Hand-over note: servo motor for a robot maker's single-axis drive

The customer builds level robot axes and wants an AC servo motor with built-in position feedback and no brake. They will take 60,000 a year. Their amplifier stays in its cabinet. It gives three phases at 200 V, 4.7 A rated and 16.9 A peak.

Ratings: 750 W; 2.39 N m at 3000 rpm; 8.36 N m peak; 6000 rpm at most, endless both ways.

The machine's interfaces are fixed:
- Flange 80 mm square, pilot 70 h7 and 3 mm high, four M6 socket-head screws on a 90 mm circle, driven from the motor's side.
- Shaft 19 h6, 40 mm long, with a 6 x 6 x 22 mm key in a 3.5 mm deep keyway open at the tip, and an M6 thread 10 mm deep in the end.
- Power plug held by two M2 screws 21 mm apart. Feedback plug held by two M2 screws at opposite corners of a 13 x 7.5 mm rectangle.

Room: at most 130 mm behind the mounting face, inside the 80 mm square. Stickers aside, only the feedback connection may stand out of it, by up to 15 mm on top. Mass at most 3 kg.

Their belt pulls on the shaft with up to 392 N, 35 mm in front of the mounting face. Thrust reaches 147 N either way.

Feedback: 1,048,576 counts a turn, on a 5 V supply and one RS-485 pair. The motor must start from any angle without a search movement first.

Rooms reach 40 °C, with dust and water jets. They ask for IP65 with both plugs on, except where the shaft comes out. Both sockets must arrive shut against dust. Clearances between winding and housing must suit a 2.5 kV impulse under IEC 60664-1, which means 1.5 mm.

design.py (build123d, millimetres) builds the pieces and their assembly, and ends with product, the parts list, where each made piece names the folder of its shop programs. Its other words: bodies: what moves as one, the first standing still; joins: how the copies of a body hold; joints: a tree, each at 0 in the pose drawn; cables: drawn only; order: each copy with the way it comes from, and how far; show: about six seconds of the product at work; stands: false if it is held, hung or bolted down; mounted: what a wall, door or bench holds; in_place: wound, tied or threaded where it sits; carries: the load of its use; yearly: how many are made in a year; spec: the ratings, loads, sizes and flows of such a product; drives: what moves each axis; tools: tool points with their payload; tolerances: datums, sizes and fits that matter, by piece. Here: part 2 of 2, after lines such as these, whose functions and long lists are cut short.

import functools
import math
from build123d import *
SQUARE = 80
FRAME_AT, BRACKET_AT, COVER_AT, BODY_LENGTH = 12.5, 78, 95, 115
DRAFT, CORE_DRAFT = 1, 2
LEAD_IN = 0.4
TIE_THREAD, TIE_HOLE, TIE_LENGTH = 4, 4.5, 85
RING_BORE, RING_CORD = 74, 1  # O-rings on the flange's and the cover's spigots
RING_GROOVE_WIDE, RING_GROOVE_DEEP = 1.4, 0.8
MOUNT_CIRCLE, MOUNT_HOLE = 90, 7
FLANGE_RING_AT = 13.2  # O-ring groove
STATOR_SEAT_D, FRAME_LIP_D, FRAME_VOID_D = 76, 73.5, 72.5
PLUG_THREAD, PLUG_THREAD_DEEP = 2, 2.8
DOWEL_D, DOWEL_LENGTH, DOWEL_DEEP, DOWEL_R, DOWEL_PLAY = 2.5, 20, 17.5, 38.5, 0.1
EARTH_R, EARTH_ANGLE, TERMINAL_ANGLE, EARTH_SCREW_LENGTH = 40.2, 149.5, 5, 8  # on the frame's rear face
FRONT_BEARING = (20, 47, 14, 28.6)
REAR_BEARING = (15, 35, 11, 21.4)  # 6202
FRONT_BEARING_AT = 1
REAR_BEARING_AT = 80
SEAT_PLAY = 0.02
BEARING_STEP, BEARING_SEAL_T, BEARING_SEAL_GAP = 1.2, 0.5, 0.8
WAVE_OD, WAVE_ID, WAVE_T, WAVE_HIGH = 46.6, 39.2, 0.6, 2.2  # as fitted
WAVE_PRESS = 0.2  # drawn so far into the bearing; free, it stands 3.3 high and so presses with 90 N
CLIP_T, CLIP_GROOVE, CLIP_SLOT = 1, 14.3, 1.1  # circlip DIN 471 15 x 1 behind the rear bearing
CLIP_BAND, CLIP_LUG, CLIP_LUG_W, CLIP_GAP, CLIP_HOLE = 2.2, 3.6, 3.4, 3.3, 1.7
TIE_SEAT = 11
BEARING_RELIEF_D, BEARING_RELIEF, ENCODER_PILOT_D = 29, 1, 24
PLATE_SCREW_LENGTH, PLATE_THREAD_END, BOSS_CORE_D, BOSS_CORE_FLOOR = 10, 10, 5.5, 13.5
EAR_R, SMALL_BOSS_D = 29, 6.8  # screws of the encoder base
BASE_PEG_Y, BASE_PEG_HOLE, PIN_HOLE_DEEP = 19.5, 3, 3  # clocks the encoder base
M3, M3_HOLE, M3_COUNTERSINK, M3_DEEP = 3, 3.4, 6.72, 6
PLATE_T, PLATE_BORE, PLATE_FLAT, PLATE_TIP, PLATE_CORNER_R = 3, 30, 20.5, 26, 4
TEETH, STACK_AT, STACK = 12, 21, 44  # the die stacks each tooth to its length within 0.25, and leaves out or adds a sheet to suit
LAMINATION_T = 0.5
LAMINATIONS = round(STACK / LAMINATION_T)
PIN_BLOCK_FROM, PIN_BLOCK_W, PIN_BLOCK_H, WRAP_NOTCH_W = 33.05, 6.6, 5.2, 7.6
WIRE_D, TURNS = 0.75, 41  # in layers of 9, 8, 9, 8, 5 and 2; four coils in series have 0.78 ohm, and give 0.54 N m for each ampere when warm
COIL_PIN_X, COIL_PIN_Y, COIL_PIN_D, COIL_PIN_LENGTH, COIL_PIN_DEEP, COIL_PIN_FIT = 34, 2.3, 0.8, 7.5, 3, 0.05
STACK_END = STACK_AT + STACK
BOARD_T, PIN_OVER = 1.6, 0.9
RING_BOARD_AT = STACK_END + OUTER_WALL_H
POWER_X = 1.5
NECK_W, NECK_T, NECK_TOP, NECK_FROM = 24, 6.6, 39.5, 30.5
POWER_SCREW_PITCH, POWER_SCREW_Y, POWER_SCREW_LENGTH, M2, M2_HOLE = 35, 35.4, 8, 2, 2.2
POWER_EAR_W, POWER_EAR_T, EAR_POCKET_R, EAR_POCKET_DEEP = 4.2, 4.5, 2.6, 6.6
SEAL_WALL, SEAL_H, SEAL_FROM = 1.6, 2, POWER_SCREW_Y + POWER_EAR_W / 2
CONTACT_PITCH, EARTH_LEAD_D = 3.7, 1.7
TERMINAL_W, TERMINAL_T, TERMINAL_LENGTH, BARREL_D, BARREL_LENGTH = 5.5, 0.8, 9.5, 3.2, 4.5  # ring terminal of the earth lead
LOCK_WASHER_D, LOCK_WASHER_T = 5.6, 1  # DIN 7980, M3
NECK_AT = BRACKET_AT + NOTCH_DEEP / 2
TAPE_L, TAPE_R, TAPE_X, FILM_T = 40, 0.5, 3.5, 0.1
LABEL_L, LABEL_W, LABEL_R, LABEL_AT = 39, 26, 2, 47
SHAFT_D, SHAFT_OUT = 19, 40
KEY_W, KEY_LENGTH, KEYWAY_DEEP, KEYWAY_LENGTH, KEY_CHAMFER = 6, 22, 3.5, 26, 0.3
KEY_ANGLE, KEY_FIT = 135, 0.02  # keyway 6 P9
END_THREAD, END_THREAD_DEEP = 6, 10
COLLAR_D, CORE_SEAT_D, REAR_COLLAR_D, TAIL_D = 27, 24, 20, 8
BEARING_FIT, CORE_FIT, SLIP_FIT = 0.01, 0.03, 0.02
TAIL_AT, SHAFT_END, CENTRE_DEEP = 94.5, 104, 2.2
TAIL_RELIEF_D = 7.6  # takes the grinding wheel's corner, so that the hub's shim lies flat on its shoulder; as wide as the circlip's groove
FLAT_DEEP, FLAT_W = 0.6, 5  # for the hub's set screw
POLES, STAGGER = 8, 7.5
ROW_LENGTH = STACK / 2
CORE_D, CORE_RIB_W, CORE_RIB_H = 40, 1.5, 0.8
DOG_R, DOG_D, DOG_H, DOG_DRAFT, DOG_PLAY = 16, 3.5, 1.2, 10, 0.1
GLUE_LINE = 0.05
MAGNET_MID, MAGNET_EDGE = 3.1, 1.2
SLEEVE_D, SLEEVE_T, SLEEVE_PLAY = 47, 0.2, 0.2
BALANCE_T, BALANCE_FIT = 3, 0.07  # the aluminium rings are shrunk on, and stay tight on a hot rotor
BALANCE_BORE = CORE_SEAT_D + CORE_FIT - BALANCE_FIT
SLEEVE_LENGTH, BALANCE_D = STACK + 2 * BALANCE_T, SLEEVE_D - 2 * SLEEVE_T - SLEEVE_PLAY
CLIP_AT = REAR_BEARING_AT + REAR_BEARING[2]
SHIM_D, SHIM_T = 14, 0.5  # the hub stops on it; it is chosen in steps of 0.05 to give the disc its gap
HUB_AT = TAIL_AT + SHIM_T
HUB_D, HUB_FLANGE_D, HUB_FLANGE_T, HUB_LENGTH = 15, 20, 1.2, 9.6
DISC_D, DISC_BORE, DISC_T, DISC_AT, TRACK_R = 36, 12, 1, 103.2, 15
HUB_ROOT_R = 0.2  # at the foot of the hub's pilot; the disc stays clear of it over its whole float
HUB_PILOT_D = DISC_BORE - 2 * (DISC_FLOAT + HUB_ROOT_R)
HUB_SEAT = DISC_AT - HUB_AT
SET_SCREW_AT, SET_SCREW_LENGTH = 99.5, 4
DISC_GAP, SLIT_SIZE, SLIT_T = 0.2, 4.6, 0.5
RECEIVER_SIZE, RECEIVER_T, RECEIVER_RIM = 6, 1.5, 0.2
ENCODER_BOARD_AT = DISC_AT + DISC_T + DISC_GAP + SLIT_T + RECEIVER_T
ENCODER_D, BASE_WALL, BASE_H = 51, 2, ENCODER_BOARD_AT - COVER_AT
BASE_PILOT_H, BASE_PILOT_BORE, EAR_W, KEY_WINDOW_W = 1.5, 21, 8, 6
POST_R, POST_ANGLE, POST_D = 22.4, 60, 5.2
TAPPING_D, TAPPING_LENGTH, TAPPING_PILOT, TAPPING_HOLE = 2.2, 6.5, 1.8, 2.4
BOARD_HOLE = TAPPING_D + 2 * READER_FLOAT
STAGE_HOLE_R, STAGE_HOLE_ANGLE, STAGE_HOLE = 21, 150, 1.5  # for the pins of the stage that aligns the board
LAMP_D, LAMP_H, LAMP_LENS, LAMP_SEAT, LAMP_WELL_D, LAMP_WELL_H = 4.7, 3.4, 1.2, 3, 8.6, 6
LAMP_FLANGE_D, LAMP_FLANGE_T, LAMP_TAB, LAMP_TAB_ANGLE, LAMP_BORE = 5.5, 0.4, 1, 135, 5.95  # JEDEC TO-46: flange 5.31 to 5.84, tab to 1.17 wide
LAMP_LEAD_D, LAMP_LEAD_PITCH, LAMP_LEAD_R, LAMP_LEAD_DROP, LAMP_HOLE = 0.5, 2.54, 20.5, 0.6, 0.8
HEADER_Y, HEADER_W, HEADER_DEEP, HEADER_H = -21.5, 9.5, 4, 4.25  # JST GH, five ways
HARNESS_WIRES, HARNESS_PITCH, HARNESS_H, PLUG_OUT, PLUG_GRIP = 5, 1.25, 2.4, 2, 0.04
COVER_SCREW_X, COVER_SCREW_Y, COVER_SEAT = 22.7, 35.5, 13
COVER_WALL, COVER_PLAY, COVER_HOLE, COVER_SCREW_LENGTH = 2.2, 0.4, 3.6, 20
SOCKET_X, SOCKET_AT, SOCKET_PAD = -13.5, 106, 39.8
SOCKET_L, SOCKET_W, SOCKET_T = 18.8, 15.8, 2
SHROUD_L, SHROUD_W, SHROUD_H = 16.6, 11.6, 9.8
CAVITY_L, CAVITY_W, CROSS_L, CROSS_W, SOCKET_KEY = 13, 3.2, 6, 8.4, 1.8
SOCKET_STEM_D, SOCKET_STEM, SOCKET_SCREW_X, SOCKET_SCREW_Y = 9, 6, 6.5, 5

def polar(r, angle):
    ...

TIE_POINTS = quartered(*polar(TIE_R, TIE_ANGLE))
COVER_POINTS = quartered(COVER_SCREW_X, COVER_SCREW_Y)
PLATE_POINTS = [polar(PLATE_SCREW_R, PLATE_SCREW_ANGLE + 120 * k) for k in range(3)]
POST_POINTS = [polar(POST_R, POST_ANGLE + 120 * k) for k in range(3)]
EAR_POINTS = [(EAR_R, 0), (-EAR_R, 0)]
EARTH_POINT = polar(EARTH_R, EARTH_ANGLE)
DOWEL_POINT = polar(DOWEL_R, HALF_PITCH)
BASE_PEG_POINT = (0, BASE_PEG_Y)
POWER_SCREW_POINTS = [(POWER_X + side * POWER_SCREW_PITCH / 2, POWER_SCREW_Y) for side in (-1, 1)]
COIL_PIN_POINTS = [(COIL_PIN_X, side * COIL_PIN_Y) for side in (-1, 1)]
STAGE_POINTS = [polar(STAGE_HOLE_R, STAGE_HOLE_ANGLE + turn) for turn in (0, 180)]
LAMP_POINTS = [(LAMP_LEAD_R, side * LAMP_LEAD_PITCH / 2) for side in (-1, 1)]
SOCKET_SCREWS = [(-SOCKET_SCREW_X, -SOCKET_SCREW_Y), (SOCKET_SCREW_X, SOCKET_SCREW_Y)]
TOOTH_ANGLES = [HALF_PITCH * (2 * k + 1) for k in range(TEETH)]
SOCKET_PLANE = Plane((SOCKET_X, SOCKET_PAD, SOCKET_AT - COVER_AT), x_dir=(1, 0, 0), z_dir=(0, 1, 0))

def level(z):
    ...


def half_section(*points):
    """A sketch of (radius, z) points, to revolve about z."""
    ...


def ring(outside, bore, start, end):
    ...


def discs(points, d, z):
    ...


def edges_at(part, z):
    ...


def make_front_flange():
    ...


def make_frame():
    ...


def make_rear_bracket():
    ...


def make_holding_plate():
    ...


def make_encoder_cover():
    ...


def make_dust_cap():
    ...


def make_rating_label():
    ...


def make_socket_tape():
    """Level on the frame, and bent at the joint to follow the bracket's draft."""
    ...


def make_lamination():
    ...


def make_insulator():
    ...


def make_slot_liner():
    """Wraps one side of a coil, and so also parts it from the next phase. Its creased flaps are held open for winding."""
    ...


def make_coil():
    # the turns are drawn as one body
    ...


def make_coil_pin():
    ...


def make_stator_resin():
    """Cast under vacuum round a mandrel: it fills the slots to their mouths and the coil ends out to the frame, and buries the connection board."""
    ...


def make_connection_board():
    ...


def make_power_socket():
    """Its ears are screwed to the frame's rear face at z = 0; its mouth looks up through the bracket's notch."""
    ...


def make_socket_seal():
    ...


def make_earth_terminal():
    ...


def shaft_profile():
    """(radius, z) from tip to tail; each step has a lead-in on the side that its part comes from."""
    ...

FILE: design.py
def make_shaft():
    with BuildPart() as shaft:
        centre_hole = (CENTRE_DEEP * math.tan(math.radians(30)), SHAFT_END), (0, SHAFT_END - CENTRE_DEEP)
        revolve(half_section((0, -SHAFT_OUT), *shaft_profile(), *centre_hole), Axis.Z)
        revolve(ring(REAR_COLLAR_D, CLIP_GROOVE, CLIP_AT, CLIP_AT + CLIP_SLOT), Axis.Z, mode=Mode.SUBTRACT)
        revolve(ring(TAIL_D, TAIL_RELIEF_D, TAIL_AT, TAIL_AT + CLIP_SLOT), Axis.Z, mode=Mode.SUBTRACT)
        with BuildSketch(Plane.YZ.offset(SHAFT_D / 2 - KEYWAY_DEEP)):
            with Locations((0, -SHAFT_OUT)):
                SlotOverall(2 * KEYWAY_LENGTH, KEY_W - KEY_FIT, rotation=90)
        extrude(amount=KEYWAY_DEEP, mode=Mode.SUBTRACT)
        with Locations((TAIL_D / 2 - FLAT_DEEP, 0, SET_SCREW_AT)):
            Box(2, TAIL_D, FLAT_W, align=(Align.MIN, Align.CENTER, Align.CENTER), mode=Mode.SUBTRACT)
        extrude(discs([(0, 0)], END_THREAD, -SHAFT_OUT), amount=END_THREAD_DEEP, mode=Mode.SUBTRACT)
    return shaft.part


def make_key():
    with BuildPart() as key:
        Box(KEY_LENGTH, KEY_W, KEY_W, align=(Align.CENTER, Align.CENTER, Align.MIN))
        chamfer(key.edges().filter_by(Axis.X), KEY_CHAMFER)
    return key.part


def rotor_core_section(bore):
    with BuildSketch() as section:
        Circle(CORE_D / 2)
        with PolarLocations(CORE_D / 2, POLES):
            RectangleRounded(2 * CORE_RIB_H, CORE_RIB_W, 0.3)
        Circle(bore / 2, mode=Mode.SUBTRACT)
    return section.sketch


def make_rotor_core():
    # The press fit, H6 on a js6 seat, carries the torque.
    with BuildPart() as core:
        extrude(rotor_core_section(CORE_SEAT_D), amount=ROW_LENGTH)
        chamfer(core.edges().filter_by(GeomType.CIRCLE).filter_by(lambda edge: abs(edge.radius - CORE_SEAT_D / 2) < 0.01), LEAD_IN)
        # Dog and pit lie half the stagger off a rib, so a second core that is turned over stands off by the whole stagger.
        extrude(discs([polar(DOG_R, STAGGER / 2 + 90)], DOG_D, ROW_LENGTH), amount=DOG_H, taper=DOG_DRAFT)
        extrude(discs([polar(DOG_R, STAGGER / 2 - 90)], DOG_D + DOG_PLAY, ROW_LENGTH), amount=-DOG_H - 2 * DOG_PLAY, taper=DOG_DRAFT, mode=Mode.SUBTRACT)
    return core.part


def make_dowel():
    with BuildPart() as dowel:
        Cylinder(DOWEL_D / 2, DOWEL_LENGTH, align=(Align.CENTER, Align.CENTER, Align.MIN))
        chamfer(dowel.edges().filter_by(GeomType.CIRCLE), DOWEL_D / 10)
    return dowel.part


def make_magnet():
    """A loaf: thick in the middle and thin at the edges, for a sine-shaped field."""
    seat = CORE_D / 2 + GLUE_LINE
    half = 180 / POLES - math.degrees(math.asin((CORE_RIB_W / 2 + 2 * GLUE_LINE) / seat))
    with BuildPart() as magnet:
        with BuildSketch():
            with BuildLine():
                inner = ThreePointArc(polar(seat, -half), (seat, 0), polar(seat, half))
                outer = ThreePointArc(polar(seat + MAGNET_EDGE, -half), (seat + MAGNET_MID, 0), polar(seat + MAGNET_EDGE, half))
                Line(inner @ 0, outer @ 0)
                Line(inner @ 1, outer @ 1)
            make_face()
        extrude(amount=ROW_LENGTH - 2 * GLUE_LINE)
    return magnet.part


def make_magnet_sleeve():
    with BuildPart() as sleeve:
        revolve(ring(SLEEVE_D, SLEEVE_D - 2 * SLEEVE_T, 0, SLEEVE_LENGTH), Axis.Z)
    return sleeve.part


def make_balance_ring():
    with BuildPart() as balance_ring:
        revolve(ring(BALANCE_D, BALANCE_BORE, 0, BALANCE_T), Axis.Z)
    return balance_ring.part


def ball_track(bore, outside, width, play=0):
    with BuildSketch(Plane.XZ) as track:
        with Locations(((bore + outside) / 4, width / 2)):
            Circle(0.26 * (outside - bore) / 2 + play)
    return track.sketch


def lip_step(bore, shoulder):
    """Diameter of the steps in the inner ring that the seals reach into."""
    return (2 * bore + 3 * shoulder) / 5


def make_inner_ring(bore, outside, width, shoulder):
    with BuildPart() as inner:
        revolve(ring(shoulder, bore, 0, width), Axis.Z)
        chamfer(inner.edges().filter_by(GeomType.CIRCLE).group_by(SortBy.RADIUS)[0], LEAD_IN)
        revolve(ball_track(bore, outside, width, SEAT_PLAY), Axis.Z, mode=Mode.SUBTRACT)
        for start in (0, width - BEARING_STEP):
            revolve(ring(outside, lip_step(bore, shoulder), start, start + BEARING_STEP), Axis.Z, mode=Mode.SUBTRACT)
    return inner.part


def make_outer_ring(bore, outside, width, shoulder):
    # balls, cage and seals are drawn as part of it
    with BuildPart() as outer:
        revolve(ring(outside, shoulder + 0.1, 0, width), Axis.Z)
        chamfer(outer.edges().filter_by(GeomType.CIRCLE).group_by(SortBy.RADIUS)[-1], LEAD_IN)
        revolve(ball_track(bore, outside, width), Axis.Z)
        seal = outside - (shoulder - bore)
        for recess, lip in ((0, BEARING_SEAL_T), (width - BEARING_SEAL_T, width - 2 * BEARING_SEAL_T)):
            revolve(ring(seal, bore, recess, recess + BEARING_SEAL_T), Axis.Z, mode=Mode.SUBTRACT)
            revolve(ring(seal, lip_step(bore, shoulder) + BEARING_SEAL_GAP, lip, lip + BEARING_SEAL_T), Axis.Z)
    return outer.part


def make_wave_washer():
    wave = (WAVE_HIGH + WAVE_PRESS - WAVE_T) / 2
    rims = [Edge.make_spline([(*polar(d / 2, a), wave + wave * math.cos(math.radians(3 * a))) for a in range(0, 360, 10)], periodic=True) for d in (WAVE_ID, WAVE_OD)]
    with BuildPart() as washer:
        extrude(Face.make_surface_from_curves(*rims), amount=WAVE_T, dir=(0, 0, 1))
    return washer.part


# ---------------------------------------------------------------- encoder


def make_hub_shim():
    with BuildPart() as shim:
        revolve(ring(SHIM_D, TAIL_D, 0, SHIM_T), Axis.Z)
    return shim.part


def make_disc_hub():
    bore, pilot = TAIL_D / 2, HUB_PILOT_D / 2
    with BuildPart() as hub:
        revolve(half_section(
            (bore + LEAD_IN, 0), (HUB_D / 2, 0), (HUB_D / 2, HUB_SEAT - HUB_FLANGE_T), (HUB_FLANGE_D / 2, HUB_SEAT - HUB_FLANGE_T), (HUB_FLANGE_D / 2, HUB_SEAT),
            (pilot, HUB_SEAT), (pilot, HUB_LENGTH - LEAD_IN), (pilot - LEAD_IN, HUB_LENGTH), (bore, HUB_LENGTH), (bore, LEAD_IN)), Axis.Z)
        fillet(edges_at(hub, HUB_SEAT).filter_by(GeomType.CIRCLE).sort_by(SortBy.RADIUS)[0], HUB_ROOT_R)
        with BuildSketch(Plane.YZ):
            with Locations((0, SET_SCREW_AT - HUB_AT)):
                Circle(M3 / 2)
        extrude(amount=HUB_D, mode=Mode.SUBTRACT)
    return hub.part


def make_code_disc():
    with BuildPart() as disc:
        revolve(ring(DISC_D, DISC_BORE, 0, DISC_T), Axis.Z)
    return disc.part


def make_encoder_base():
    with BuildPart() as base:
        # floor with two ears, and the pilot and peg that centre and clock it in the bracket
        extrude(discs([(0, 0)], ENCODER_D, 0), amount=BASE_WALL, taper=DRAFT)
        with BuildSketch():
            RectangleRounded(2 * EAR_R + EAR_W, EAR_W, 2.5)
        extrude(amount=BASE_WALL, taper=DRAFT)
        extrude(discs([(0, 0)], ENCODER_PILOT_D - 0.1, 0), amount=-BASE_PILOT_H, taper=DRAFT)
        extrude(discs([BASE_PEG_POINT], BASE_PEG_HOLE - 0.1, 0), amount=-BASE_PILOT_H, taper=DRAFT)
        chamfer(base.edges().group_by(Axis.Z)[0], 0.3)
        extrude(discs([(0, 0)], BASE_PILOT_BORE, BASE_WALL), amount=-BASE_WALL - BASE_PILOT_H, taper=DRAFT, mode=Mode.SUBTRACT)
        extrude(discs(EAR_POINTS, M3_HOLE, 0), amount=BASE_WALL, mode=Mode.SUBTRACT)
        # wall and posts that carry the board, with a window through which the hub is freed for repair
        lean = (BASE_H - BASE_WALL) * math.tan(math.radians(DRAFT))
        outside, inside = ENCODER_D / 2 - 0.2, ENCODER_D / 2 - 0.2 - BASE_WALL
        revolve(half_section((inside, BASE_WALL), (outside, BASE_WALL), (outside - lean, BASE_H), (inside + lean, BASE_H)), Axis.Z)
        extrude(discs(POST_POINTS, POST_D, BASE_WALL), amount=BASE_H - BASE_WALL, taper=DRAFT)
        extrude(discs(POST_POINTS, TAPPING_PILOT, BASE_H), amount=-TAPPING_LENGTH, taper=DRAFT / 2, mode=Mode.SUBTRACT)
        with BuildSketch(level(BASE_H)):
            with PolarLocations(outside - BASE_WALL / 2, 1, KEY_ANGLE):
                Rectangle(3 * BASE_WALL, KEY_WINDOW_W)
        extrude(amount=BASE_WALL - BASE_H, taper=DRAFT, mode=Mode.SUBTRACT)
        # the lamp's well takes its flange, and is slit for its leads and its tab
        extrude(discs([(TRACK_R, 0)], LAMP_WELL_D, BASE_WALL), amount=LAMP_WELL_H - BASE_WALL, taper=DRAFT)
        extrude(discs([(TRACK_R, 0)], LAMP_BORE, LAMP_WELL_H), amount=LAMP_SEAT - LAMP_WELL_H, taper=DRAFT / 2, mode=Mode.SUBTRACT)
        with BuildSketch(level(LAMP_WELL_H)):
            with Locations((TRACK_R - 1, 0)):
                Rectangle(6, LAMP_LEAD_PITCH + 1.1, align=(Align.MIN, Align.CENTER))
        extrude(amount=BASE_WALL - LAMP_WELL_H, taper=DRAFT, mode=Mode.SUBTRACT)
        with BuildSketch(level(LAMP_WELL_H)):
            with Locations((TRACK_R, 0)):
                Rectangle(LAMP_BORE, 1.5 * LAMP_TAB, LAMP_TAB_ANGLE, align=(Align.MIN, Align.CENTER))
        extrude(amount=LAMP_SEAT - LAMP_WELL_H, taper=DRAFT, mode=Mode.SUBTRACT)
    return base.part


def make_lamp():
    """A TO-46 can with a lens; its leads are formed to pass the disc and enter the board."""
    reach, rise = LAMP_LEAD_R - TRACK_R, BASE_H + BOARD_T + PIN_OVER - LAMP_SEAT
    with BuildPart() as lamp:
        with BuildSketch(Plane.XZ):
            with BuildLine():
                lens = TangentArc((0, LAMP_H + LAMP_LENS), (LAMP_D / 2 - 0.4, LAMP_H), tangent=(1, 0))
                Polyline(lens @ 1, (LAMP_D / 2, LAMP_H), (LAMP_D / 2, 0), (0, 0), lens @ 0)
            make_face()
        revolve(axis=Axis.Z)
        with BuildSketch():
            Circle(LAMP_FLANGE_D / 2)
            Rectangle(LAMP_FLANGE_D / 2 + LAMP_TAB, LAMP_TAB, LAMP_TAB_ANGLE, align=(Align.MIN, Align.CENTER))
        extrude(amount=LAMP_FLANGE_T)
        for _, y in LAMP_POINTS:
            with BuildLine() as lead:
                FilletPolyline((0, y, 0), (0, y, -LAMP_LEAD_DROP), (reach, y, -LAMP_LEAD_DROP), (reach, y, rise), radius=0.4)
            sweep(discs([(0, y)], LAMP_LEAD_D, 0), path=lead.line)
    return lamp.part


def make_encoder_board():
    with BuildPart() as board:
        with BuildSketch():
            Circle(ENCODER_D / 2)
            with Locations(*POST_POINTS):
                Circle(BOARD_HOLE / 2, mode=Mode.SUBTRACT)
            with Locations(*LAMP_POINTS):
                Circle(LAMP_HOLE / 2, mode=Mode.SUBTRACT)
            with Locations(*STAGE_POINTS):
                Circle(STAGE_HOLE / 2, mode=Mode.SUBTRACT)
        extrude(amount=BOARD_T)
    return board.part


def make_receiver():
    with BuildPart() as receiver:
        Box(RECEIVER_SIZE, RECEIVER_SIZE, RECEIVER_T + RECEIVER_RIM, align=(Align.CENTER, Align.CENTER, Align.MAX))
        with Locations((0, 0, -RECEIVER_T)):
            Box(SLIT_SIZE + GLUE_LINE, SLIT_SIZE + GLUE_LINE, RECEIVER_RIM, align=(Align.CENTER, Align.CENTER, Align.MAX), mode=Mode.SUBTRACT)
    return receiver.part


def make_slit_plate():
    with BuildPart() as plate:
        Box(SLIT_SIZE, SLIT_SIZE, SLIT_T, align=(Align.CENTER, Align.CENTER, Align.MAX))
    return plate.part


def plug_section(y, grip=0):
    """The plug's body, with the rib that keys it."""
    with BuildSketch(Plane.XZ.offset(-y)) as section:
        with Locations((0, HARNESS_H)):
            Rectangle(HEADER_W - 2 + grip, 2.4 + grip)
        with Locations((HARNESS_PITCH, HARNESS_H - 1.4)):
            Rectangle(1, 0.8)
    return section.sketch


def make_harness_header():
    with BuildPart() as header:
        Box(HEADER_W, HEADER_DEEP, HEADER_H, align=(Align.CENTER, Align.CENTER, Align.MIN))
        extrude(plug_section(HEADER_DEEP / 2 - 1), amount=HEADER_DEEP, mode=Mode.SUBTRACT)
    return header.part


def make_harness_plug():
    with BuildPart() as plug:
        extrude(plug_section(HEADER_DEEP / 2 - 1, PLUG_GRIP), amount=HEADER_DEEP - 1 + PLUG_OUT)
        with BuildSketch(Plane.XZ.offset(HEADER_DEEP / 2 + PLUG_OUT)):
            with Locations((0, HARNESS_H)):
                with GridLocations(HARNESS_PITCH, 0, HARNESS_WIRES, 1):
                    Rectangle(0.9, 0.9)
        extrude(amount=-1, mode=Mode.SUBTRACT)
    return plug.part


def make_encoder_socket():
    with BuildPart() as socket:
        with BuildSketch():
            RectangleRounded(SOCKET_L, SOCKET_W, 1.6)
            with Locations(*SOCKET_SCREWS):
                Circle(TAPPING_HOLE / 2, mode=Mode.SUBTRACT)
        extrude(amount=SOCKET_T)
        extrude(discs([(0, 0)], SOCKET_STEM_D, 0), amount=-SOCKET_STEM)
        chamfer(socket.edges().group_by(Axis.Z)[0], LEAD_IN)
        # the shroud clears its own two screws; the other corners have M2 threads for the plug
        with BuildSketch(level(SOCKET_T)):
            RectangleRounded(SHROUD_L, SHROUD_W, 1)
            with Locations(*SOCKET_SCREWS):
                Rectangle(4.8, 4.8, mode=Mode.SUBTRACT)
            with Locations(*[(x, -y * 0.75) for x, y in SOCKET_SCREWS]):
                Circle(PLUG_THREAD / 2, mode=Mode.SUBTRACT)
            Rectangle(CAVITY_L, CAVITY_W, mode=Mode.SUBTRACT)
            Rectangle(CROSS_L, CROSS_W, mode=Mode.SUBTRACT)
            # a key fills one corner of the cavity, and stops a plug that is turned round before its contacts meet
            with Locations((CROSS_L / 2, CROSS_W / 2)):
                Rectangle(SOCKET_KEY, SOCKET_KEY, align=(Align.MAX, Align.MAX))
        extrude(amount=SHROUD_H - SOCKET_T)
        extrude(discs([((k - HARNESS_WIRES // 2) * 2, 0) for k in range(HARNESS_WIRES)], 0.6, SOCKET_T), amount=5)
    return socket.part


# ---------------------------------------------------------------- standard parts


def make_o_ring(bore, cord):
    with BuildPart() as o_ring:
        Torus((bore + cord) / 2, cord / 2)
    return o_ring.part


def shank(d, length):
    return half_section((0, 0), (d / 2, 0), (d / 2, 0.12 * d - length), (0.38 * d, -length), (0, -length))


def make_cap_screw(d, length):
    head_d, key = {3: (5.5, 2.5), 4: (7, 3)}[d]
    with BuildPart() as screw:
        Cylinder(head_d / 2, d, align=(Align.CENTER, Align.CENTER, Align.MIN))
        chamfer(screw.edges().group_by(Axis.Z)[-1], d / 10)
        revolve(shank(d, length), Axis.Z)
        with BuildSketch(level(d)):
            RegularPolygon(key / 2, 6, major_radius=False)
        extrude(amount=-0.55 * d, mode=Mode.SUBTRACT)
    return screw.part


def make_pan_screw(d, length):
    head_d, head_h = {2: (4, 1.6), 2.2: (4.2, 1.8), 3: (5.6, 2.4)}[d]
    with BuildPart() as screw:
        Cylinder(head_d / 2, head_h, align=(Align.CENTER, Align.CENTER, Align.MIN))
        fillet(screw.edges().group_by(Axis.Z)[-1], head_h / 2)
        revolve(shank(d, length), Axis.Z)
        with BuildSketch(level(head_h)):
            Rectangle(0.9 * d, 0.2 * d)
            Rectangle(0.2 * d, 0.9 * d)
        extrude(amount=-head_h / 2, mode=Mode.SUBTRACT)
    return screw.part


def make_countersunk_screw(length):
    with BuildPart() as screw:
        revolve(half_section((0, 0), (M3_COUNTERSINK / 2, 0), (0, -M3_COUNTERSINK / 2)), Axis.Z)
        revolve(shank(M3, length), Axis.Z)
        with BuildSketch():
            RegularPolygon(M3 / 3, 6, major_radius=False)
        extrude(amount=-1.3, mode=Mode.SUBTRACT)
    return screw.part


def make_circlip():
    inner, across = CLIP_GROOVE / 2, (CLIP_GAP + CLIP_LUG_W) / 2
    down = math.sqrt((inner + CLIP_LUG - CLIP_HOLE) ** 2 - across**2)
    with BuildPart() as circlip:
        with BuildSketch() as outline:
            with Locations((0, 0.2 * CLIP_BAND)):
                Circle(inner + 0.8 * CLIP_BAND)
            with Locations((-across, -0.6 * inner), (across, -0.6 * inner)):
                Rectangle(CLIP_LUG_W, inner + CLIP_LUG, align=(Align.CENTER, Align.MAX))
            Circle(inner + CLIP_LUG, mode=Mode.INTERSECT)
            Circle(inner, mode=Mode.SUBTRACT)
            Rectangle(CLIP_GAP, inner + 2 * CLIP_LUG, align=(Align.CENTER, Align.MAX), mode=Mode.SUBTRACT)
            fillet(outline.vertices(), 0.15 * CLIP_BAND)
            with Locations((-across, -down), (across, -down)):
                Circle(CLIP_HOLE / 2, mode=Mode.SUBTRACT)
        extrude(amount=CLIP_T)
    return circlip.part


def make_lock_washer():
    # pressed flat, with a straight split
    with BuildPart() as washer:
        revolve(ring(LOCK_WASHER_D, LOCK_WASHER_D - 2 * LOCK_WASHER_T, 0, LOCK_WASHER_T), Axis.Z, revolution_arc=355)
    return washer.part


def make_set_screw():
    with BuildPart() as screw:
        revolve(shank(M3, SET_SCREW_LENGTH), Axis.Z)
        with BuildSketch():
            RegularPolygon(M3 / 4, 6, major_radius=False)
        extrude(amount=-1.5, mode=Mode.SUBTRACT)
    return screw.part


# ---------------------------------------------------------------- assembly

# The motor lies on a flat, with its shaft toward -y and its flange face at y = 0.
MOTOR = Plane((0, 0, SQUARE / 2), x_dir=(-1, 0, 0), z_dir=(0, 1, 0)).location
OVER = Rot(X=180)
STACK_MID = STACK_AT + STACK / 2
ENCODER_TOP = ENCODER_BOARD_AT + BOARD_T
EARTH_PLACE = Pos(*EARTH_POINT, BRACKET_AT) * Rot(Z=TERMINAL_ANGLE)


def at(station, angle=0, point=(0, 0)):
    return MOTOR * Pos(*point, station) * Rot(Z=angle)


if __name__ == "__main__":
    lamination, insulator, liner, coil = make_lamination(), make_insulator(), make_slot_liner(), make_coil()
    core, magnet, balance_ring = make_rotor_core(), make_magnet(), make_balance_ring()
    coil_pin, power_screw = make_coil_pin(), make_pan_screw(M2, POWER_SCREW_LENGTH)
    tie_screw, cover_screw, plate_screw = make_cap_screw(TIE_THREAD, TIE_LENGTH), make_pan_screw(M3, COVER_SCREW_LENGTH), make_countersunk_screw(PLATE_SCREW_LENGTH)
    pan_screw, tapping_screw, housing_ring = make_pan_screw(M3, M3_DEEP), make_pan_screw(TAPPING_D, TAPPING_LENGTH), make_o_ring(RING_BORE, RING_CORD)
    rows = [at(STACK_AT, KEY_ANGLE - STAGGER / 2), at(STACK_END, KEY_ANGLE + STAGGER / 2) * OVER]
    radial = Plane.YZ.location
    on_cover = at(COVER_AT) * SOCKET_PLANE.location
    on_top = Rot(X=-90)
    assembly = Compound(children=[
        at(0) * make_front_flange(),  # Front flange-1
        at(FRAME_AT) * make_frame(),  # Frame-1
        at(BRACKET_AT - DOWEL_DEEP, point=DOWEL_POINT) * make_dowel(),  # Frame dowel-1
        at(BRACKET_AT) * make_rear_bracket(),  # Rear bracket-1
        at(COVER_AT) * make_encoder_cover(),  # Encoder cover-1
        *[at(BRACKET_AT + TIE_SEAT, point=p) * tie_screw for p in TIE_POINTS],  # Tie screw
        *[at(COVER_AT + COVER_SEAT, point=p) * cover_screw for p in COVER_POINTS],  # Cover screw
        *[at(z) * housing_ring for z in (FLANGE_RING_AT + RING_GROOVE_WIDE / 2, COVER_AT + RING_GROOVE_DEEP / 2)],  # Housing seal
        *[at(STACK_AT + k * LAMINATION_T, a) * lamination for a in TOOTH_ANGLES for k in range(LAMINATIONS)],  # Lamination
        *[place * insulator for a in TOOTH_ANGLES for place in (at(STACK_AT, a) * OVER, at(STACK_END, a))],  # Insulator
        *[place * liner for a in TOOTH_ANGLES for place in (at(STACK_MID, a), at(STACK_MID, a) * OVER)],  # Slot liner
        *[at(STACK_MID, a) * coil for a in TOOTH_ANGLES],  # Coil
        *[at(STACK_END + PIN_BLOCK_H - COIL_PIN_DEEP, a) * Pos(*p) * coil_pin for a in TOOTH_ANGLES for p in COIL_PIN_POINTS],  # Coil pin
        at(STACK_MID) * make_stator_resin(),  # Stator resin-1
        at(RING_BOARD_AT) * make_connection_board(),  # Connection board-1
        at(BRACKET_AT, point=(POWER_X, 0)) * make_power_socket(),  # Power socket-1
        *[at(BRACKET_AT + POWER_EAR_T, point=p) * power_screw for p in POWER_SCREW_POINTS],  # Power screw
        at(NECK_AT, point=(POWER_X, SEAL_FROM)) * on_top * make_socket_seal(),  # Socket seal-1
        MOTOR * EARTH_PLACE * make_earth_terminal(),  # Earth terminal-1
        MOTOR * EARTH_PLACE * Pos(Z=TERMINAL_T) * make_lock_washer(),  # Earth washer-1
        MOTOR * EARTH_PLACE * Pos(Z=TERMINAL_T + LOCK_WASHER_T) * make_pan_screw(M3, EARTH_SCREW_LENGTH),  # Earth screw-1
        at(0, KEY_ANGLE) * make_shaft(),  # Shaft-1
        at(KEY_LENGTH / 2 - SHAFT_OUT, KEY_ANGLE) * Pos(X=SHAFT_D / 2 - KEYWAY_DEEP) * Rot(Y=90) * make_key(),  # Key-1
        *[row * core for row in rows],  # Rotor core
        *[row * Rot(Z=(k + 0.5) * 360 / POLES) * Pos(Z=GLUE_LINE) * magnet for row in rows for k in range(POLES)],  # Magnet
        *[at(z) * balance_ring for z in (STACK_AT - BALANCE_T, STACK_END)],  # Balance ring
        at(STACK_AT - BALANCE_T) * make_magnet_sleeve(),  # Magnet sleeve-1
        at(FRONT_BEARING_AT) * make_inner_ring(*FRONT_BEARING),  # Front bearing inner ring-1
        at(FRONT_BEARING_AT) * make_outer_ring(*FRONT_BEARING),  # Front bearing outer ring-1
        at(REAR_BEARING_AT) * make_inner_ring(*REAR_BEARING),  # Rear bearing inner ring-1
        at(REAR_BEARING_AT) * make_outer_ring(*REAR_BEARING),  # Rear bearing outer ring-1
        at(CLIP_AT) * make_circlip(),  # Circlip-1
        at(FRONT_BEARING_AT - WAVE_HIGH) * make_wave_washer(),  # Wave washer-1
        at(REAR_BEARING_AT - PLATE_T) * make_holding_plate(),  # Holding plate-1
        *[at(REAR_BEARING_AT - PLATE_T, point=p) * OVER * plate_screw for p in PLATE_POINTS],  # Plate screw
        at(COVER_AT) * make_encoder_base(),  # Encoder base-1
        *[at(COVER_AT + BASE_WALL, point=p) * pan_screw for p in EAR_POINTS],  # Base screw
        at(COVER_AT + LAMP_SEAT, point=(TRACK_R, 0)) * make_lamp(),  # Encoder lamp-1
        at(TAIL_AT) * make_hub_shim(),  # Hub shim-1
        at(HUB_AT, KEY_ANGLE) * make_disc_hub(),  # Disc hub-1
        at(SET_SCREW_AT, KEY_ANGLE) * radial * Pos(Z=TAIL_D / 2 - FLAT_DEEP + SET_SCREW_LENGTH) * make_set_screw(),  # Hub screw-1
        at(DISC_AT) * make_code_disc(),  # Code disc-1
        at(ENCODER_BOARD_AT) * make_encoder_board(),  # Encoder board-1
        at(ENCODER_BOARD_AT, point=(TRACK_R, 0)) * make_receiver(),  # Receiver-1
        at(ENCODER_BOARD_AT - RECEIVER_T, point=(TRACK_R, 0)) * make_slit_plate(),  # Slit plate-1
        *[at(ENCODER_TOP, point=p) * tapping_screw for p in POST_POINTS],  # Board screw
        at(ENCODER_TOP, point=(0, HEADER_Y)) * make_harness_header(),  # Harness header-1
        at(ENCODER_TOP, point=(0, HEADER_Y)) * make_harness_plug(),  # Harness plug-1
        on_cover * make_encoder_socket(),  # Encoder socket-1
        on_cover * Pos(Z=-RING_GROOVE_DEEP / 2) * make_o_ring(SOCKET_STEM_D, RING_CORD),  # Stem seal-1
        *[on_cover * Pos(*p, SOCKET_T) * tapping_screw for p in SOCKET_SCREWS],  # Socket screw
        on_cover * make_dust_cap(),  # Dust cap-1
        at(LABEL_AT, point=(-SQUARE / 2, 0)) * Rot(Y=-90) * make_rating_label(),  # Rating label-1
        at(BRACKET_AT, point=(TAPE_X, SQUARE / 2)) * on_top * make_socket_tape(),  # Socket tape-1
    ])


def spot(x, y, station):
    """A point of the motor in the product's frame."""
    return [-x, station, y + SQUARE / 2]


def way(x, y, rearward):
    return [-x, rearward, y]


def made(folder, material, finish, **more):
    return {"folder": folder, "material": material, "finish": finish, **more}


def bought(name, material, finish, grams, **more):
    return {"bought": name, "material": material, "finish": finish, "grams": grams, **more}


def copies(name, count, first=1):
    return [f"{name}-{k}" for k in range(first, first + count)]


def put(names, side, travel):
    return {"put": names if isinstance(names, list) else [names], "from": side, "travel": travel}


FRONT, REAR, TOP = [0, -1, 0], [0, 1, 0], [0, 0, 1]
KEY_SIDE = way(*polar(1, KEY_ANGLE), 0)


def tooth_pieces(tooth):
    pairs = [copies(name, 2, 2 * tooth + 1) for name in ("Insulator", "Slot liner", "Coil pin")]
    return copies("Lamination", LAMINATIONS, tooth * LAMINATIONS + 1), *pairs, f"Coil-{tooth + 1}"


def tooth_joins(tooth):
    """The sheets interlock; the coil is wound over liners and insulators, and ends on its pins."""
    sheets, ends, liners, pins, coil = tooth_pieces(tooth)
    return [
        *[[a, b, "press"] for a, b in zip(sheets, sheets[1:])],
        *[[coil, piece, "tie"] for piece in ends + liners],
        *[["Stator resin-1", piece, "glue"] for piece in (sheets[0], sheets[-1], coil)],
        *[join for pin in pins for join in ([pin, ends[1], "press"], [pin, coil, "solder"], [pin, "Connection board-1", "solder"])],
    ]

def tooth_group(tooth):
    sheets, ends, liners, pins, coil = tooth_pieces(tooth)
    return {"group": f"tooth {tooth + 1}", "steps": [
        {"put": sheets[:1]},
        *[put(sheet, REAR, 2) for sheet in sheets[1:]],  # in the die, which delivers finished stacks
        put(ends[0], FRONT, 10),
        put(ends[1], REAR, 10),
        put(pins, REAR, 10),
        *[put(liner, way(*polar(1, TOOTH_ANGLES[tooth] + side), 0), 10) for liner, side in zip(liners, (90, -90))],
        {"put": [coil], "in_place": "wound"},  # the wraps are then soldered, and the liners' flaps shut
    ]}


def magnet_step(k):
    """Each magnet is laid between its ribs from outside."""
    pole = (k % POLES + 0.5) * 360 / POLES - STAGGER / 2
    return put(f"Magnet-{k + 1}", way(*polar(1, KEY_ANGLE + (pole if k < POLES else -pole)), 0), 10)


def harness_wire(k, colour):
    """From the socket's stem over the board, and round a loop that lets the cover be lifted, into the plug."""
    off, high = (k - HARNESS_WIRES // 2) * HARNESS_PITCH, ENCODER_TOP + HARNESS_H
    plug_y, loop_r = HEADER_Y - HEADER_DEEP / 2 - PLUG_OUT, -SOCKET_X / 2 + off
    return {"d": 0.8, "finish": f"{colour} plastic", "through": [
        ["stator", spot(SOCKET_X - off, SOCKET_PAD - SOCKET_STEM, SOCKET_AT), way(0, -1, 0)],
        ["stator", spot(SOCKET_X - off, ENCODER_D / 2 - 3, high), way(0, -1, 0)],
        ["stator", spot(SOCKET_X - off, plug_y, high), way(0, -1, 0)],
        ["stator", spot(SOCKET_X / 2, plug_y - loop_r, high), way(1, 0, 0)],
        ["stator", spot(off, plug_y, high), way(0, 1, 0)],
    ]}


def earth_lead():
    """Crimped into the socket's earth contact and into the ring terminal; both ends are on the frame, and it is too short to reach what turns."""
    barrel = (EARTH_PLACE * Pos(TERMINAL_LENGTH, 0, BARREL_D / 2)).position
    x, bend_r = POWER_X - 2.5 * CONTACT_PITCH, 3.2 * EARTH_LEAD_D
    return {"d": EARTH_LEAD_D, "finish": "green plastic", "through": [
        ["stator", spot(x, NECK_FROM, NECK_AT), way(0, -1, 0)],
        ["stator", spot(x - bend_r, NECK_FROM - bend_r, NECK_AT), way(-1, 0, 0)],
        ["stator", spot(*barrel), way(*polar(-1, TERMINAL_ANGLE), 0)],
    ]}


ROTOR = [
    "Shaft-1", "Key-1", *copies("Rotor core", 2), *copies("Magnet", 2 * POLES), *copies("Balance ring", 2), "Magnet sleeve-1",
    "Front bearing inner ring-1", "Rear bearing inner ring-1", "Circlip-1", "Hub shim-1", "Disc hub-1", "Hub screw-1", "Code disc-1",
]

product = {
    "name": "AC servo motor, 750 W, 80 mm flange",
    "yearly": 60000,
    "pieces": {
        "Front flange": made("front_flange", "aluminium A380", "black paint"),
        "Frame": made("frame", "aluminium 6063-T6", "black paint"),
        "Rear bracket": made("rear_bracket", "aluminium A380", "black paint"),
        "Encoder cover": made("encoder_cover", "PBT-GF30 V0", "black plastic"),
        "Lamination": made("lamination", "electrical steel M400-50A", "steel"),
        "Insulator": made("insulator", "PBT-GF30 V0", "#e6dcc3 plastic"),
        "Slot liner": made("slot_liner", "PET", "white plastic"),
        "Connection board": made("connection_board", "FR4", "green"),
        "Socket seal": made("socket_seal", "rubber NBR", "black rubber"),
        "Shaft": made("shaft", "steel C45", "bright steel"),
        "Rotor core": made("rotor_core", "sintered steel", "steel"),  # copper steel FC-0205, which yields above 300 MPa
        "Balance ring": made("balance_ring", "aluminium 5052-H32", "aluminium"),
        "Magnet sleeve": made("magnet_sleeve", "stainless steel 304", "stainless steel"),
        "Holding plate": made("holding_plate", "mild steel S235", "zinc steel"),
        "Encoder base": made("encoder_base", "PPS-GF40", "black plastic"),
        "Disc hub": made("disc_hub", "aluminium 6061-T6", "aluminium"),
        "Encoder board": made("encoder_board", "FR4", "green"),
        "Dust cap": made("dust_cap", "TPE", "black rubber"),
        "Rating label": made("rating_label", "PET", "#b4b4b8 plastic"),
        "Socket tape": made("socket_tape", "PET", "white plastic"),
        "Coil": bought(f"enamelled copper wire {WIRE_D} mm, class F, {TURNS} turns wound on the tooth, 200 V 4.7 A", "copper", "copper", 20.7),
        "Coil pin": bought(f"bobbin terminal pin {COIL_PIN_D} x {COIL_PIN_LENGTH}, pointed, with a knurled foot, tinned copper alloy, 7 A", "brass C260", "tin", 0.03),
        "Stator resin": bought("epoxy resin for vacuum casting, class F, filled to carry heat", "epoxy", "#3a332c plastic", 48),
        "Magnet": bought("arc magnet NdFeB N45UH, nickel-plated, 14.6 x 3.1 x 21.9", "NdFeB", "nickel", 6.1),
        "Key": bought("square-ended parallel key DIN6885 B 6 x 6 x 22, steel C45", "steel C45", "bright steel", 6.2),
        "Frame dowel": {"bought": f"ISO2338 {DOWEL_D}x{DOWEL_LENGTH}"},
        "Front bearing inner ring": {"bought": "BEARING 6204"},
        "Front bearing outer ring": {"bought": "BEARING 6204"},
        "Rear bearing inner ring": {"bought": "BEARING 6202"},
        "Rear bearing outer ring": {"bought": "BEARING 6202"},
        "Wave washer": bought("wave spring washer for bearing 6204, 46.6 x 39.2 x 0.6, 3.3 high, 90 N at 2.2", "spring steel", "bright steel", 2.3, flexible=True),
        "Circlip": bought("shaft circlip DIN 471 15 x 1, groove 14.3 x 1.1", "spring steel", "blackened steel", 0.7),
        "Housing seal": {"bought": f"ORING {RING_BORE}x{RING_CORD}"},
        "Stem seal": {"bought": f"ORING {SOCKET_STEM_D}x{RING_CORD}"},
        "Tie screw": {"bought": f"ISO4762 M{TIE_THREAD}x{TIE_LENGTH}", "finish": "blackened steel"},
        "Cover screw": {"bought": f"ISO7045 M{M3}x{COVER_SCREW_LENGTH}", "finish": "blackened steel"},
        "Plate screw": {"bought": f"ISO10642 M{M3}x{PLATE_SCREW_LENGTH}"},
        "Power screw": {"bought": f"ISO7045 M{M2}x{POWER_SCREW_LENGTH}"},
        "Base screw": {"bought": f"ISO7045 M{M3}x{M3_DEEP}"},
        "Earth screw": {"bought": f"ISO7045 M{M3}x{EARTH_SCREW_LENGTH}"},
        "Earth washer": bought("spring lock washer M3, DIN 7980, square section, 3.1 x 5.6 x 1", "spring steel", "zinc steel", 0.1),
        "Hub shim": bought(f"shim ring {TAIL_D} x {SHIM_D} x {SHIM_T}, steel, DIN 988", "steel", "bright steel", 0.4),
        "Hub screw": {"bought": f"ISO4026 M{M3}x{SET_SCREW_LENGTH}"},
        "Board screw": {"bought": f"TAPPING {TAPPING_D}x{TAPPING_LENGTH}"},
        "Socket screw": {"bought": f"TAPPING {TAPPING_D}x{TAPPING_LENGTH}"},
        "Earth terminal": bought("bare crimp ring terminal M3, 0.5-1.5 mm2", "copper", "tin", 0.5),
        "Power socket": bought("motor power connector, six ways, right-angle, keyed, with screw ears and a crimped earth lead, 250 V 7 A, 20 A peak", "PBT-GF30 V0", "black plastic", 4),
        "Encoder socket": bought("encoder connector, five ways, keyed, flange-mounted, with leads, 30 V 1 A", "PBT-GF30 V0", "black plastic", 3),
        "Harness header": bought("JST GH header SM05B-GHS-TB, 50 V 1 A, 105 C", "PA6-GF30 V0", "#e6dcc3 plastic", 0.2),
        "Harness plug": bought("JST GH plug GHR-05V-S, keyed, 50 V 1 A, 105 C", "PBT-GF30 V0", "white plastic", 0.1),
        "Code disc": bought("glass encoder disc 36 x 12 x 1, 2048 lines, index, three commutation tracks U, V, W for 8 poles and a centring ring, chrome on glass", "glass", "clear", 2.3),
        "Slit plate": bought("glass encoder reticle 4.6 x 4.6 x 0.5, with windows for sine, cosine, index, U, V and W, chrome on glass", "glass", "clear", 0.03),
        "Encoder lamp": bought("infrared LED 850 nm with lens, TO-46, 1.5 V 20 mA, 125 C", "steel", "gold", 0.3),
        "Receiver": bought("optical encoder sensor: photodiode array with sine, cosine, index and three commutation outputs U, V, W, 3.3 V 10 mA, 125 C", "epoxy", "black plastic", 0.1),
    },
    # The fits that carry the torque: rotor cores on the shaft, and stator in the frame
    "tolerances": {
        "Shaft": {"features": [{"at": [(CORE_SEAT_D + CORE_FIT) / 2, 0, STACK_MID], "size": "js6"}]},
        "Rotor core": {"features": [{"at": [CORE_SEAT_D / 2, 0, ROW_LENGTH / 2], "size": "H6"}]},
        "Frame": {"features": [{"at": [STATOR_SEAT_D / 2, 0, STACK_MID - FRAME_AT], "size": "H6"}]},
    },
    "bodies": {"stator": ["Front flange-1"], "rotor": ROTOR},
    "joins": [
        *[join for tooth in range(TEETH) for join in tooth_joins(tooth)],
        [f"Lamination-{LAMINATIONS // 2 + 1}", "Frame-1", "press"],
        ["Frame dowel-1", "Frame-1", "press"],
        *[["Stator resin-1", name, "glue"] for name in ("Frame-1", "Connection board-1")],
        ["Power socket-1", "Connection board-1", "solder"],
        # The tie screws hold the bracket; this is the flange sealant on its spigot and joint face, which stays separable
        ["Rear bracket-1", "Frame-1", "glue"],
        # Medium thread-locker. The tie screws take 1.7 N m, the holding plate's 0.35.
        *[[name, "Front flange-1", "glue"] for name in copies("Tie screw", 4)],
        *[[name, "Frame-1", "glue"] for name in copies("Power screw", 2)],
        *[[name, "Rear bracket-1", "glue"] for name in copies("Plate screw", 3) + copies("Base screw", 2) + copies("Cover screw", 4)],
        ["Hub screw-1", "Disc hub-1", "glue"],
        ["Circlip-1", "Shaft-1", "snap"],
        *[[name, "Shaft-1", "press"] for name in ("Key-1", *copies("Rotor core", 2), *copies("Balance ring", 2), "Front bearing inner ring-1", "Rear bearing inner ring-1")],
        *[[name, f"Rotor core-{k // POLES + 1}", "glue"] for k, name in enumerate(copies("Magnet", 2 * POLES))],
        *[["Magnet sleeve-1", name, "glue"] for name in copies("Balance ring", 2)],
        ["Code disc-1", "Disc hub-1", "glue"],
        ["Encoder lamp-1", "Encoder base-1", "glue"],
        # Beads of epoxy keep base and board where they were aligned
        ["Encoder base-1", "Rear bracket-1", "glue"],
        ["Encoder board-1", "Encoder base-1", "glue"],
        ["Slit plate-1", "Receiver-1", "glue"],
        *[[name, "Encoder board-1", "solder"] for name in ("Encoder lamp-1", "Receiver-1", "Harness header-1")],
        ["Harness plug-1", "Harness header-1", "press"],
        ["Dust cap-1", "Encoder socket-1", "press"],
        ["Rating label-1", "Frame-1", "glue"],
        *[["Socket tape-1", name, "glue"] for name in ("Frame-1", "Rear bracket-1")],
    ],
    "joints": [{"name": "shaft", "type": "hinge", "on": "stator", "moves": "rotor", "at": spot(0, 0, FRONT_BEARING_AT + FRONT_BEARING[2] / 2), "axis": FRONT}],
    # Direct drive, as asked: 2.39 N m at 4.7 A and 3000 rpm, 8.36 N m at 16.9 A, 6000 rpm at most. By estimate, losses still take the peak below 8.36.
    "drives": [{"joint": "shaft", "by": ["Coil-1", "Magnet-1"], "rated": 2.39, "peak": 8.36, "speed": 6000 * 6, "brake": False}],
    "tools": [{"on": "Shaft-1", "at": spot(0, 0, -35), "payload_kg": 40}],
    "carries": [{"on": ["Shaft-1"], "newtons": 392}],
    "stands": False,
    "mounted": ["Front flange-1"],
    # Amplifier, fuses and safe torque off are in the machine's cabinet; its two cables end at the sockets.
    # Power, 3 x 200 V from the amplifier, 4.7 A rated and 16.9 A peak: power socket > its three pins > connection board > coil pins > U, V, W, four coils each > star point.
    # Earth: power socket > green lead, 0.75 mm2 > terminal and screw on the frame's bare rear face > core by the shrink fit,
    # flange by its bare, dry joint face, bracket by the tie screws on their bare seats.
    # Encoder, 5 V 0.1 A from the amplifier: encoder socket > red and black wires > harness plug > encoder board > lamp, and 3.3 V regulator > receiver, controller and line driver.
    # Regulator, controller and line driver have still to be chosen, and are not drawn yet.
    # At power-up the tracks U, V, W and the stored zero give the rotor's angle within 30 electrical degrees, and so 87% of the torque.
    # Position, RS-485: line driver > blue and white wires > encoder socket. The grey wire is the shield.
    "cables": [earth_lead(), *[harness_wire(k, colour) for k, colour in enumerate(("red", "black", "blue", "white", "grey"))]],
    "order": [
        *[tooth_group(tooth) for tooth in range(TEETH)],
        # The teeth slide into each other's dovetails round a mandrel, which then carries the ring into the hot frame.
        {"group": "core", "steps": [{"put": ["@tooth 1"]}, *[put(f"@tooth {tooth + 1}", REAR, 65) for tooth in range(1, TEETH)]]},
        {"group": "power inlet", "steps": [{"put": ["Power socket-1"]}, put("Socket seal-1", TOP, 10)]},
        {"group": "wound frame", "steps": [
            {"put": ["Frame-1"]},
            put("Frame dowel-1", REAR, 25),
            put("@core", FRONT, 70),  # with the frame at 150 C, over the dowel and up to the shoulder
            put("Connection board-1", REAR, 20),  # all 24 pins are soldered while they lie open
            put("@power inlet", REAR, 15),
            put(copies("Power screw", 2), REAR, 15),  # its three pins are then soldered from above
            put("Earth terminal-1", REAR, 10),
            put("Earth washer-1", REAR, 10),
            put("Earth screw-1", REAR, 15),  # winding and earth are tested before the resin and the rotor go in
            {"put": ["Stator resin-1"], "in_place": "poured"},
        ]},
        {"group": "magnet cores", "steps": [{"put": ["Rotor core-1"]}, put("Rotor core-2", REAR, 20)]},
        {"group": "rotor", "steps": [
            {"put": ["Shaft-1"]},
            put("Balance ring-1", REAR, 90),  # each ring goes on at 200 C
            put("@magnet cores", REAR, 90),
            *[magnet_step(k) for k in range(2 * POLES)],
            put("Balance ring-2", REAR, 45),
            put("Magnet sleeve-1", REAR, 90),  # the rotor is then magnetised and balanced
            put(["Front bearing inner ring-1", "Front bearing outer ring-1"], FRONT, 60),
        ]},
        # The rear bearing is clamped in the open bracket, and both are then pressed on by its inner ring, through the encoder's pilot bore.
        {"group": "bracket", "steps": [
            {"put": ["Rear bracket-1"]},
            put(["Rear bearing inner ring-1", "Rear bearing outer ring-1"], FRONT, 20),
            put("Holding plate-1", FRONT, 10),
            put(copies("Plate screw", 3), FRONT, 20),
        ]},
        {"group": "rotor in bracket", "steps": [{"put": ["@rotor"]}, put("@bracket", REAR, 35), put("Circlip-1", REAR, 20)]},
        {"group": "reader", "steps": [{"put": ["Encoder board-1"]}, put("Receiver-1", FRONT, 10), put("Slit plate-1", FRONT, 10), put("Harness header-1", REAR, 10)]},
        {"group": "cover", "steps": [{"put": ["Encoder cover-1"]}, put("Stem seal-1", TOP, 10), put("Encoder socket-1", TOP, 15), put(copies("Socket screw", 2), TOP, 20)]},
        {"put": ["Front flange-1"]},
        put("Housing seal-1", REAR, 10),
        put("Wave washer-1", REAR, 25),
        put("@wound frame", REAR, 20),
        put("@rotor in bracket", REAR, 135),
        put(copies("Tie screw", 4), REAR, 100),
        # The shim is chosen from the measured heights of the shaft's shoulder and of the slit plate; the hub is locked on it before any glass is near.
        put("Hub shim-1", REAR, 15),
        put("Disc hub-1", REAR, 20),
        put("Hub screw-1", KEY_SIDE, 40),
        put("Encoder base-1", REAR, 20),
        put(copies("Base screw", 2), REAR, 20),
        put("Encoder lamp-1", REAR, 15),
        # On the locked hub, with the shaft turning under a camera, the disc is nudged until its ring runs true within 0.002 (28 arc seconds); UV light then sets its glue.
        put("Code disc-1", REAR, 20),
        # A stage shifts the board by its two holes until sine and cosine are at their largest and square, within 0.02.
        # Then it is screwed and glued, the lamp is soldered, and the zero and the errors left against a reference encoder are stored.
        put("@reader", REAR, 15),
        put(copies("Board screw", 3), REAR, 15),
        put("Harness plug-1", [0, 0, -1], 6),
        put("Housing seal-2", REAR, 20),
        put("@cover", REAR, 25),
        put(copies("Cover screw", 4), REAR, 30),
        put("Key-1", KEY_SIDE, 10),
        put("Rating label-1", [1, 0, 0], 10),
        put("Socket tape-1", TOP, 10),
        put("Dust cap-1", TOP, 15),
    ],
    "show": [
        {"move": {"shaft": 90}, "seconds": 0.7},
        {"move": {"shaft": 180}, "seconds": 0.7},
        {"move": {"shaft": -180}, "seconds": 1.6},
        {"move": {"shaft": 1080}, "seconds": 3, "steady": True},
    ],
    "spec": {
        "size": [SQUARE, BODY_LENGTH + SHAFT_OUT, None], "grams": 2700, "volts": 200, "watts": 750,
        "ip": 65,  # but for the shaft's opening, and with both plugs on
        "mates": [["Front flange-1", f"PCD {MOUNT_CIRCLE}"], ["Shaft-1", f"M{END_THREAD}"]],
        "loads": [{"joint": "shaft", "newton_metres": 8.36}, *[{"on": "Shaft-1", "newtons": 147, "way": thrust, "at": spot(0, 0, -SHAFT_OUT)} for thrust in (REAR, FRONT)]],
    },
}
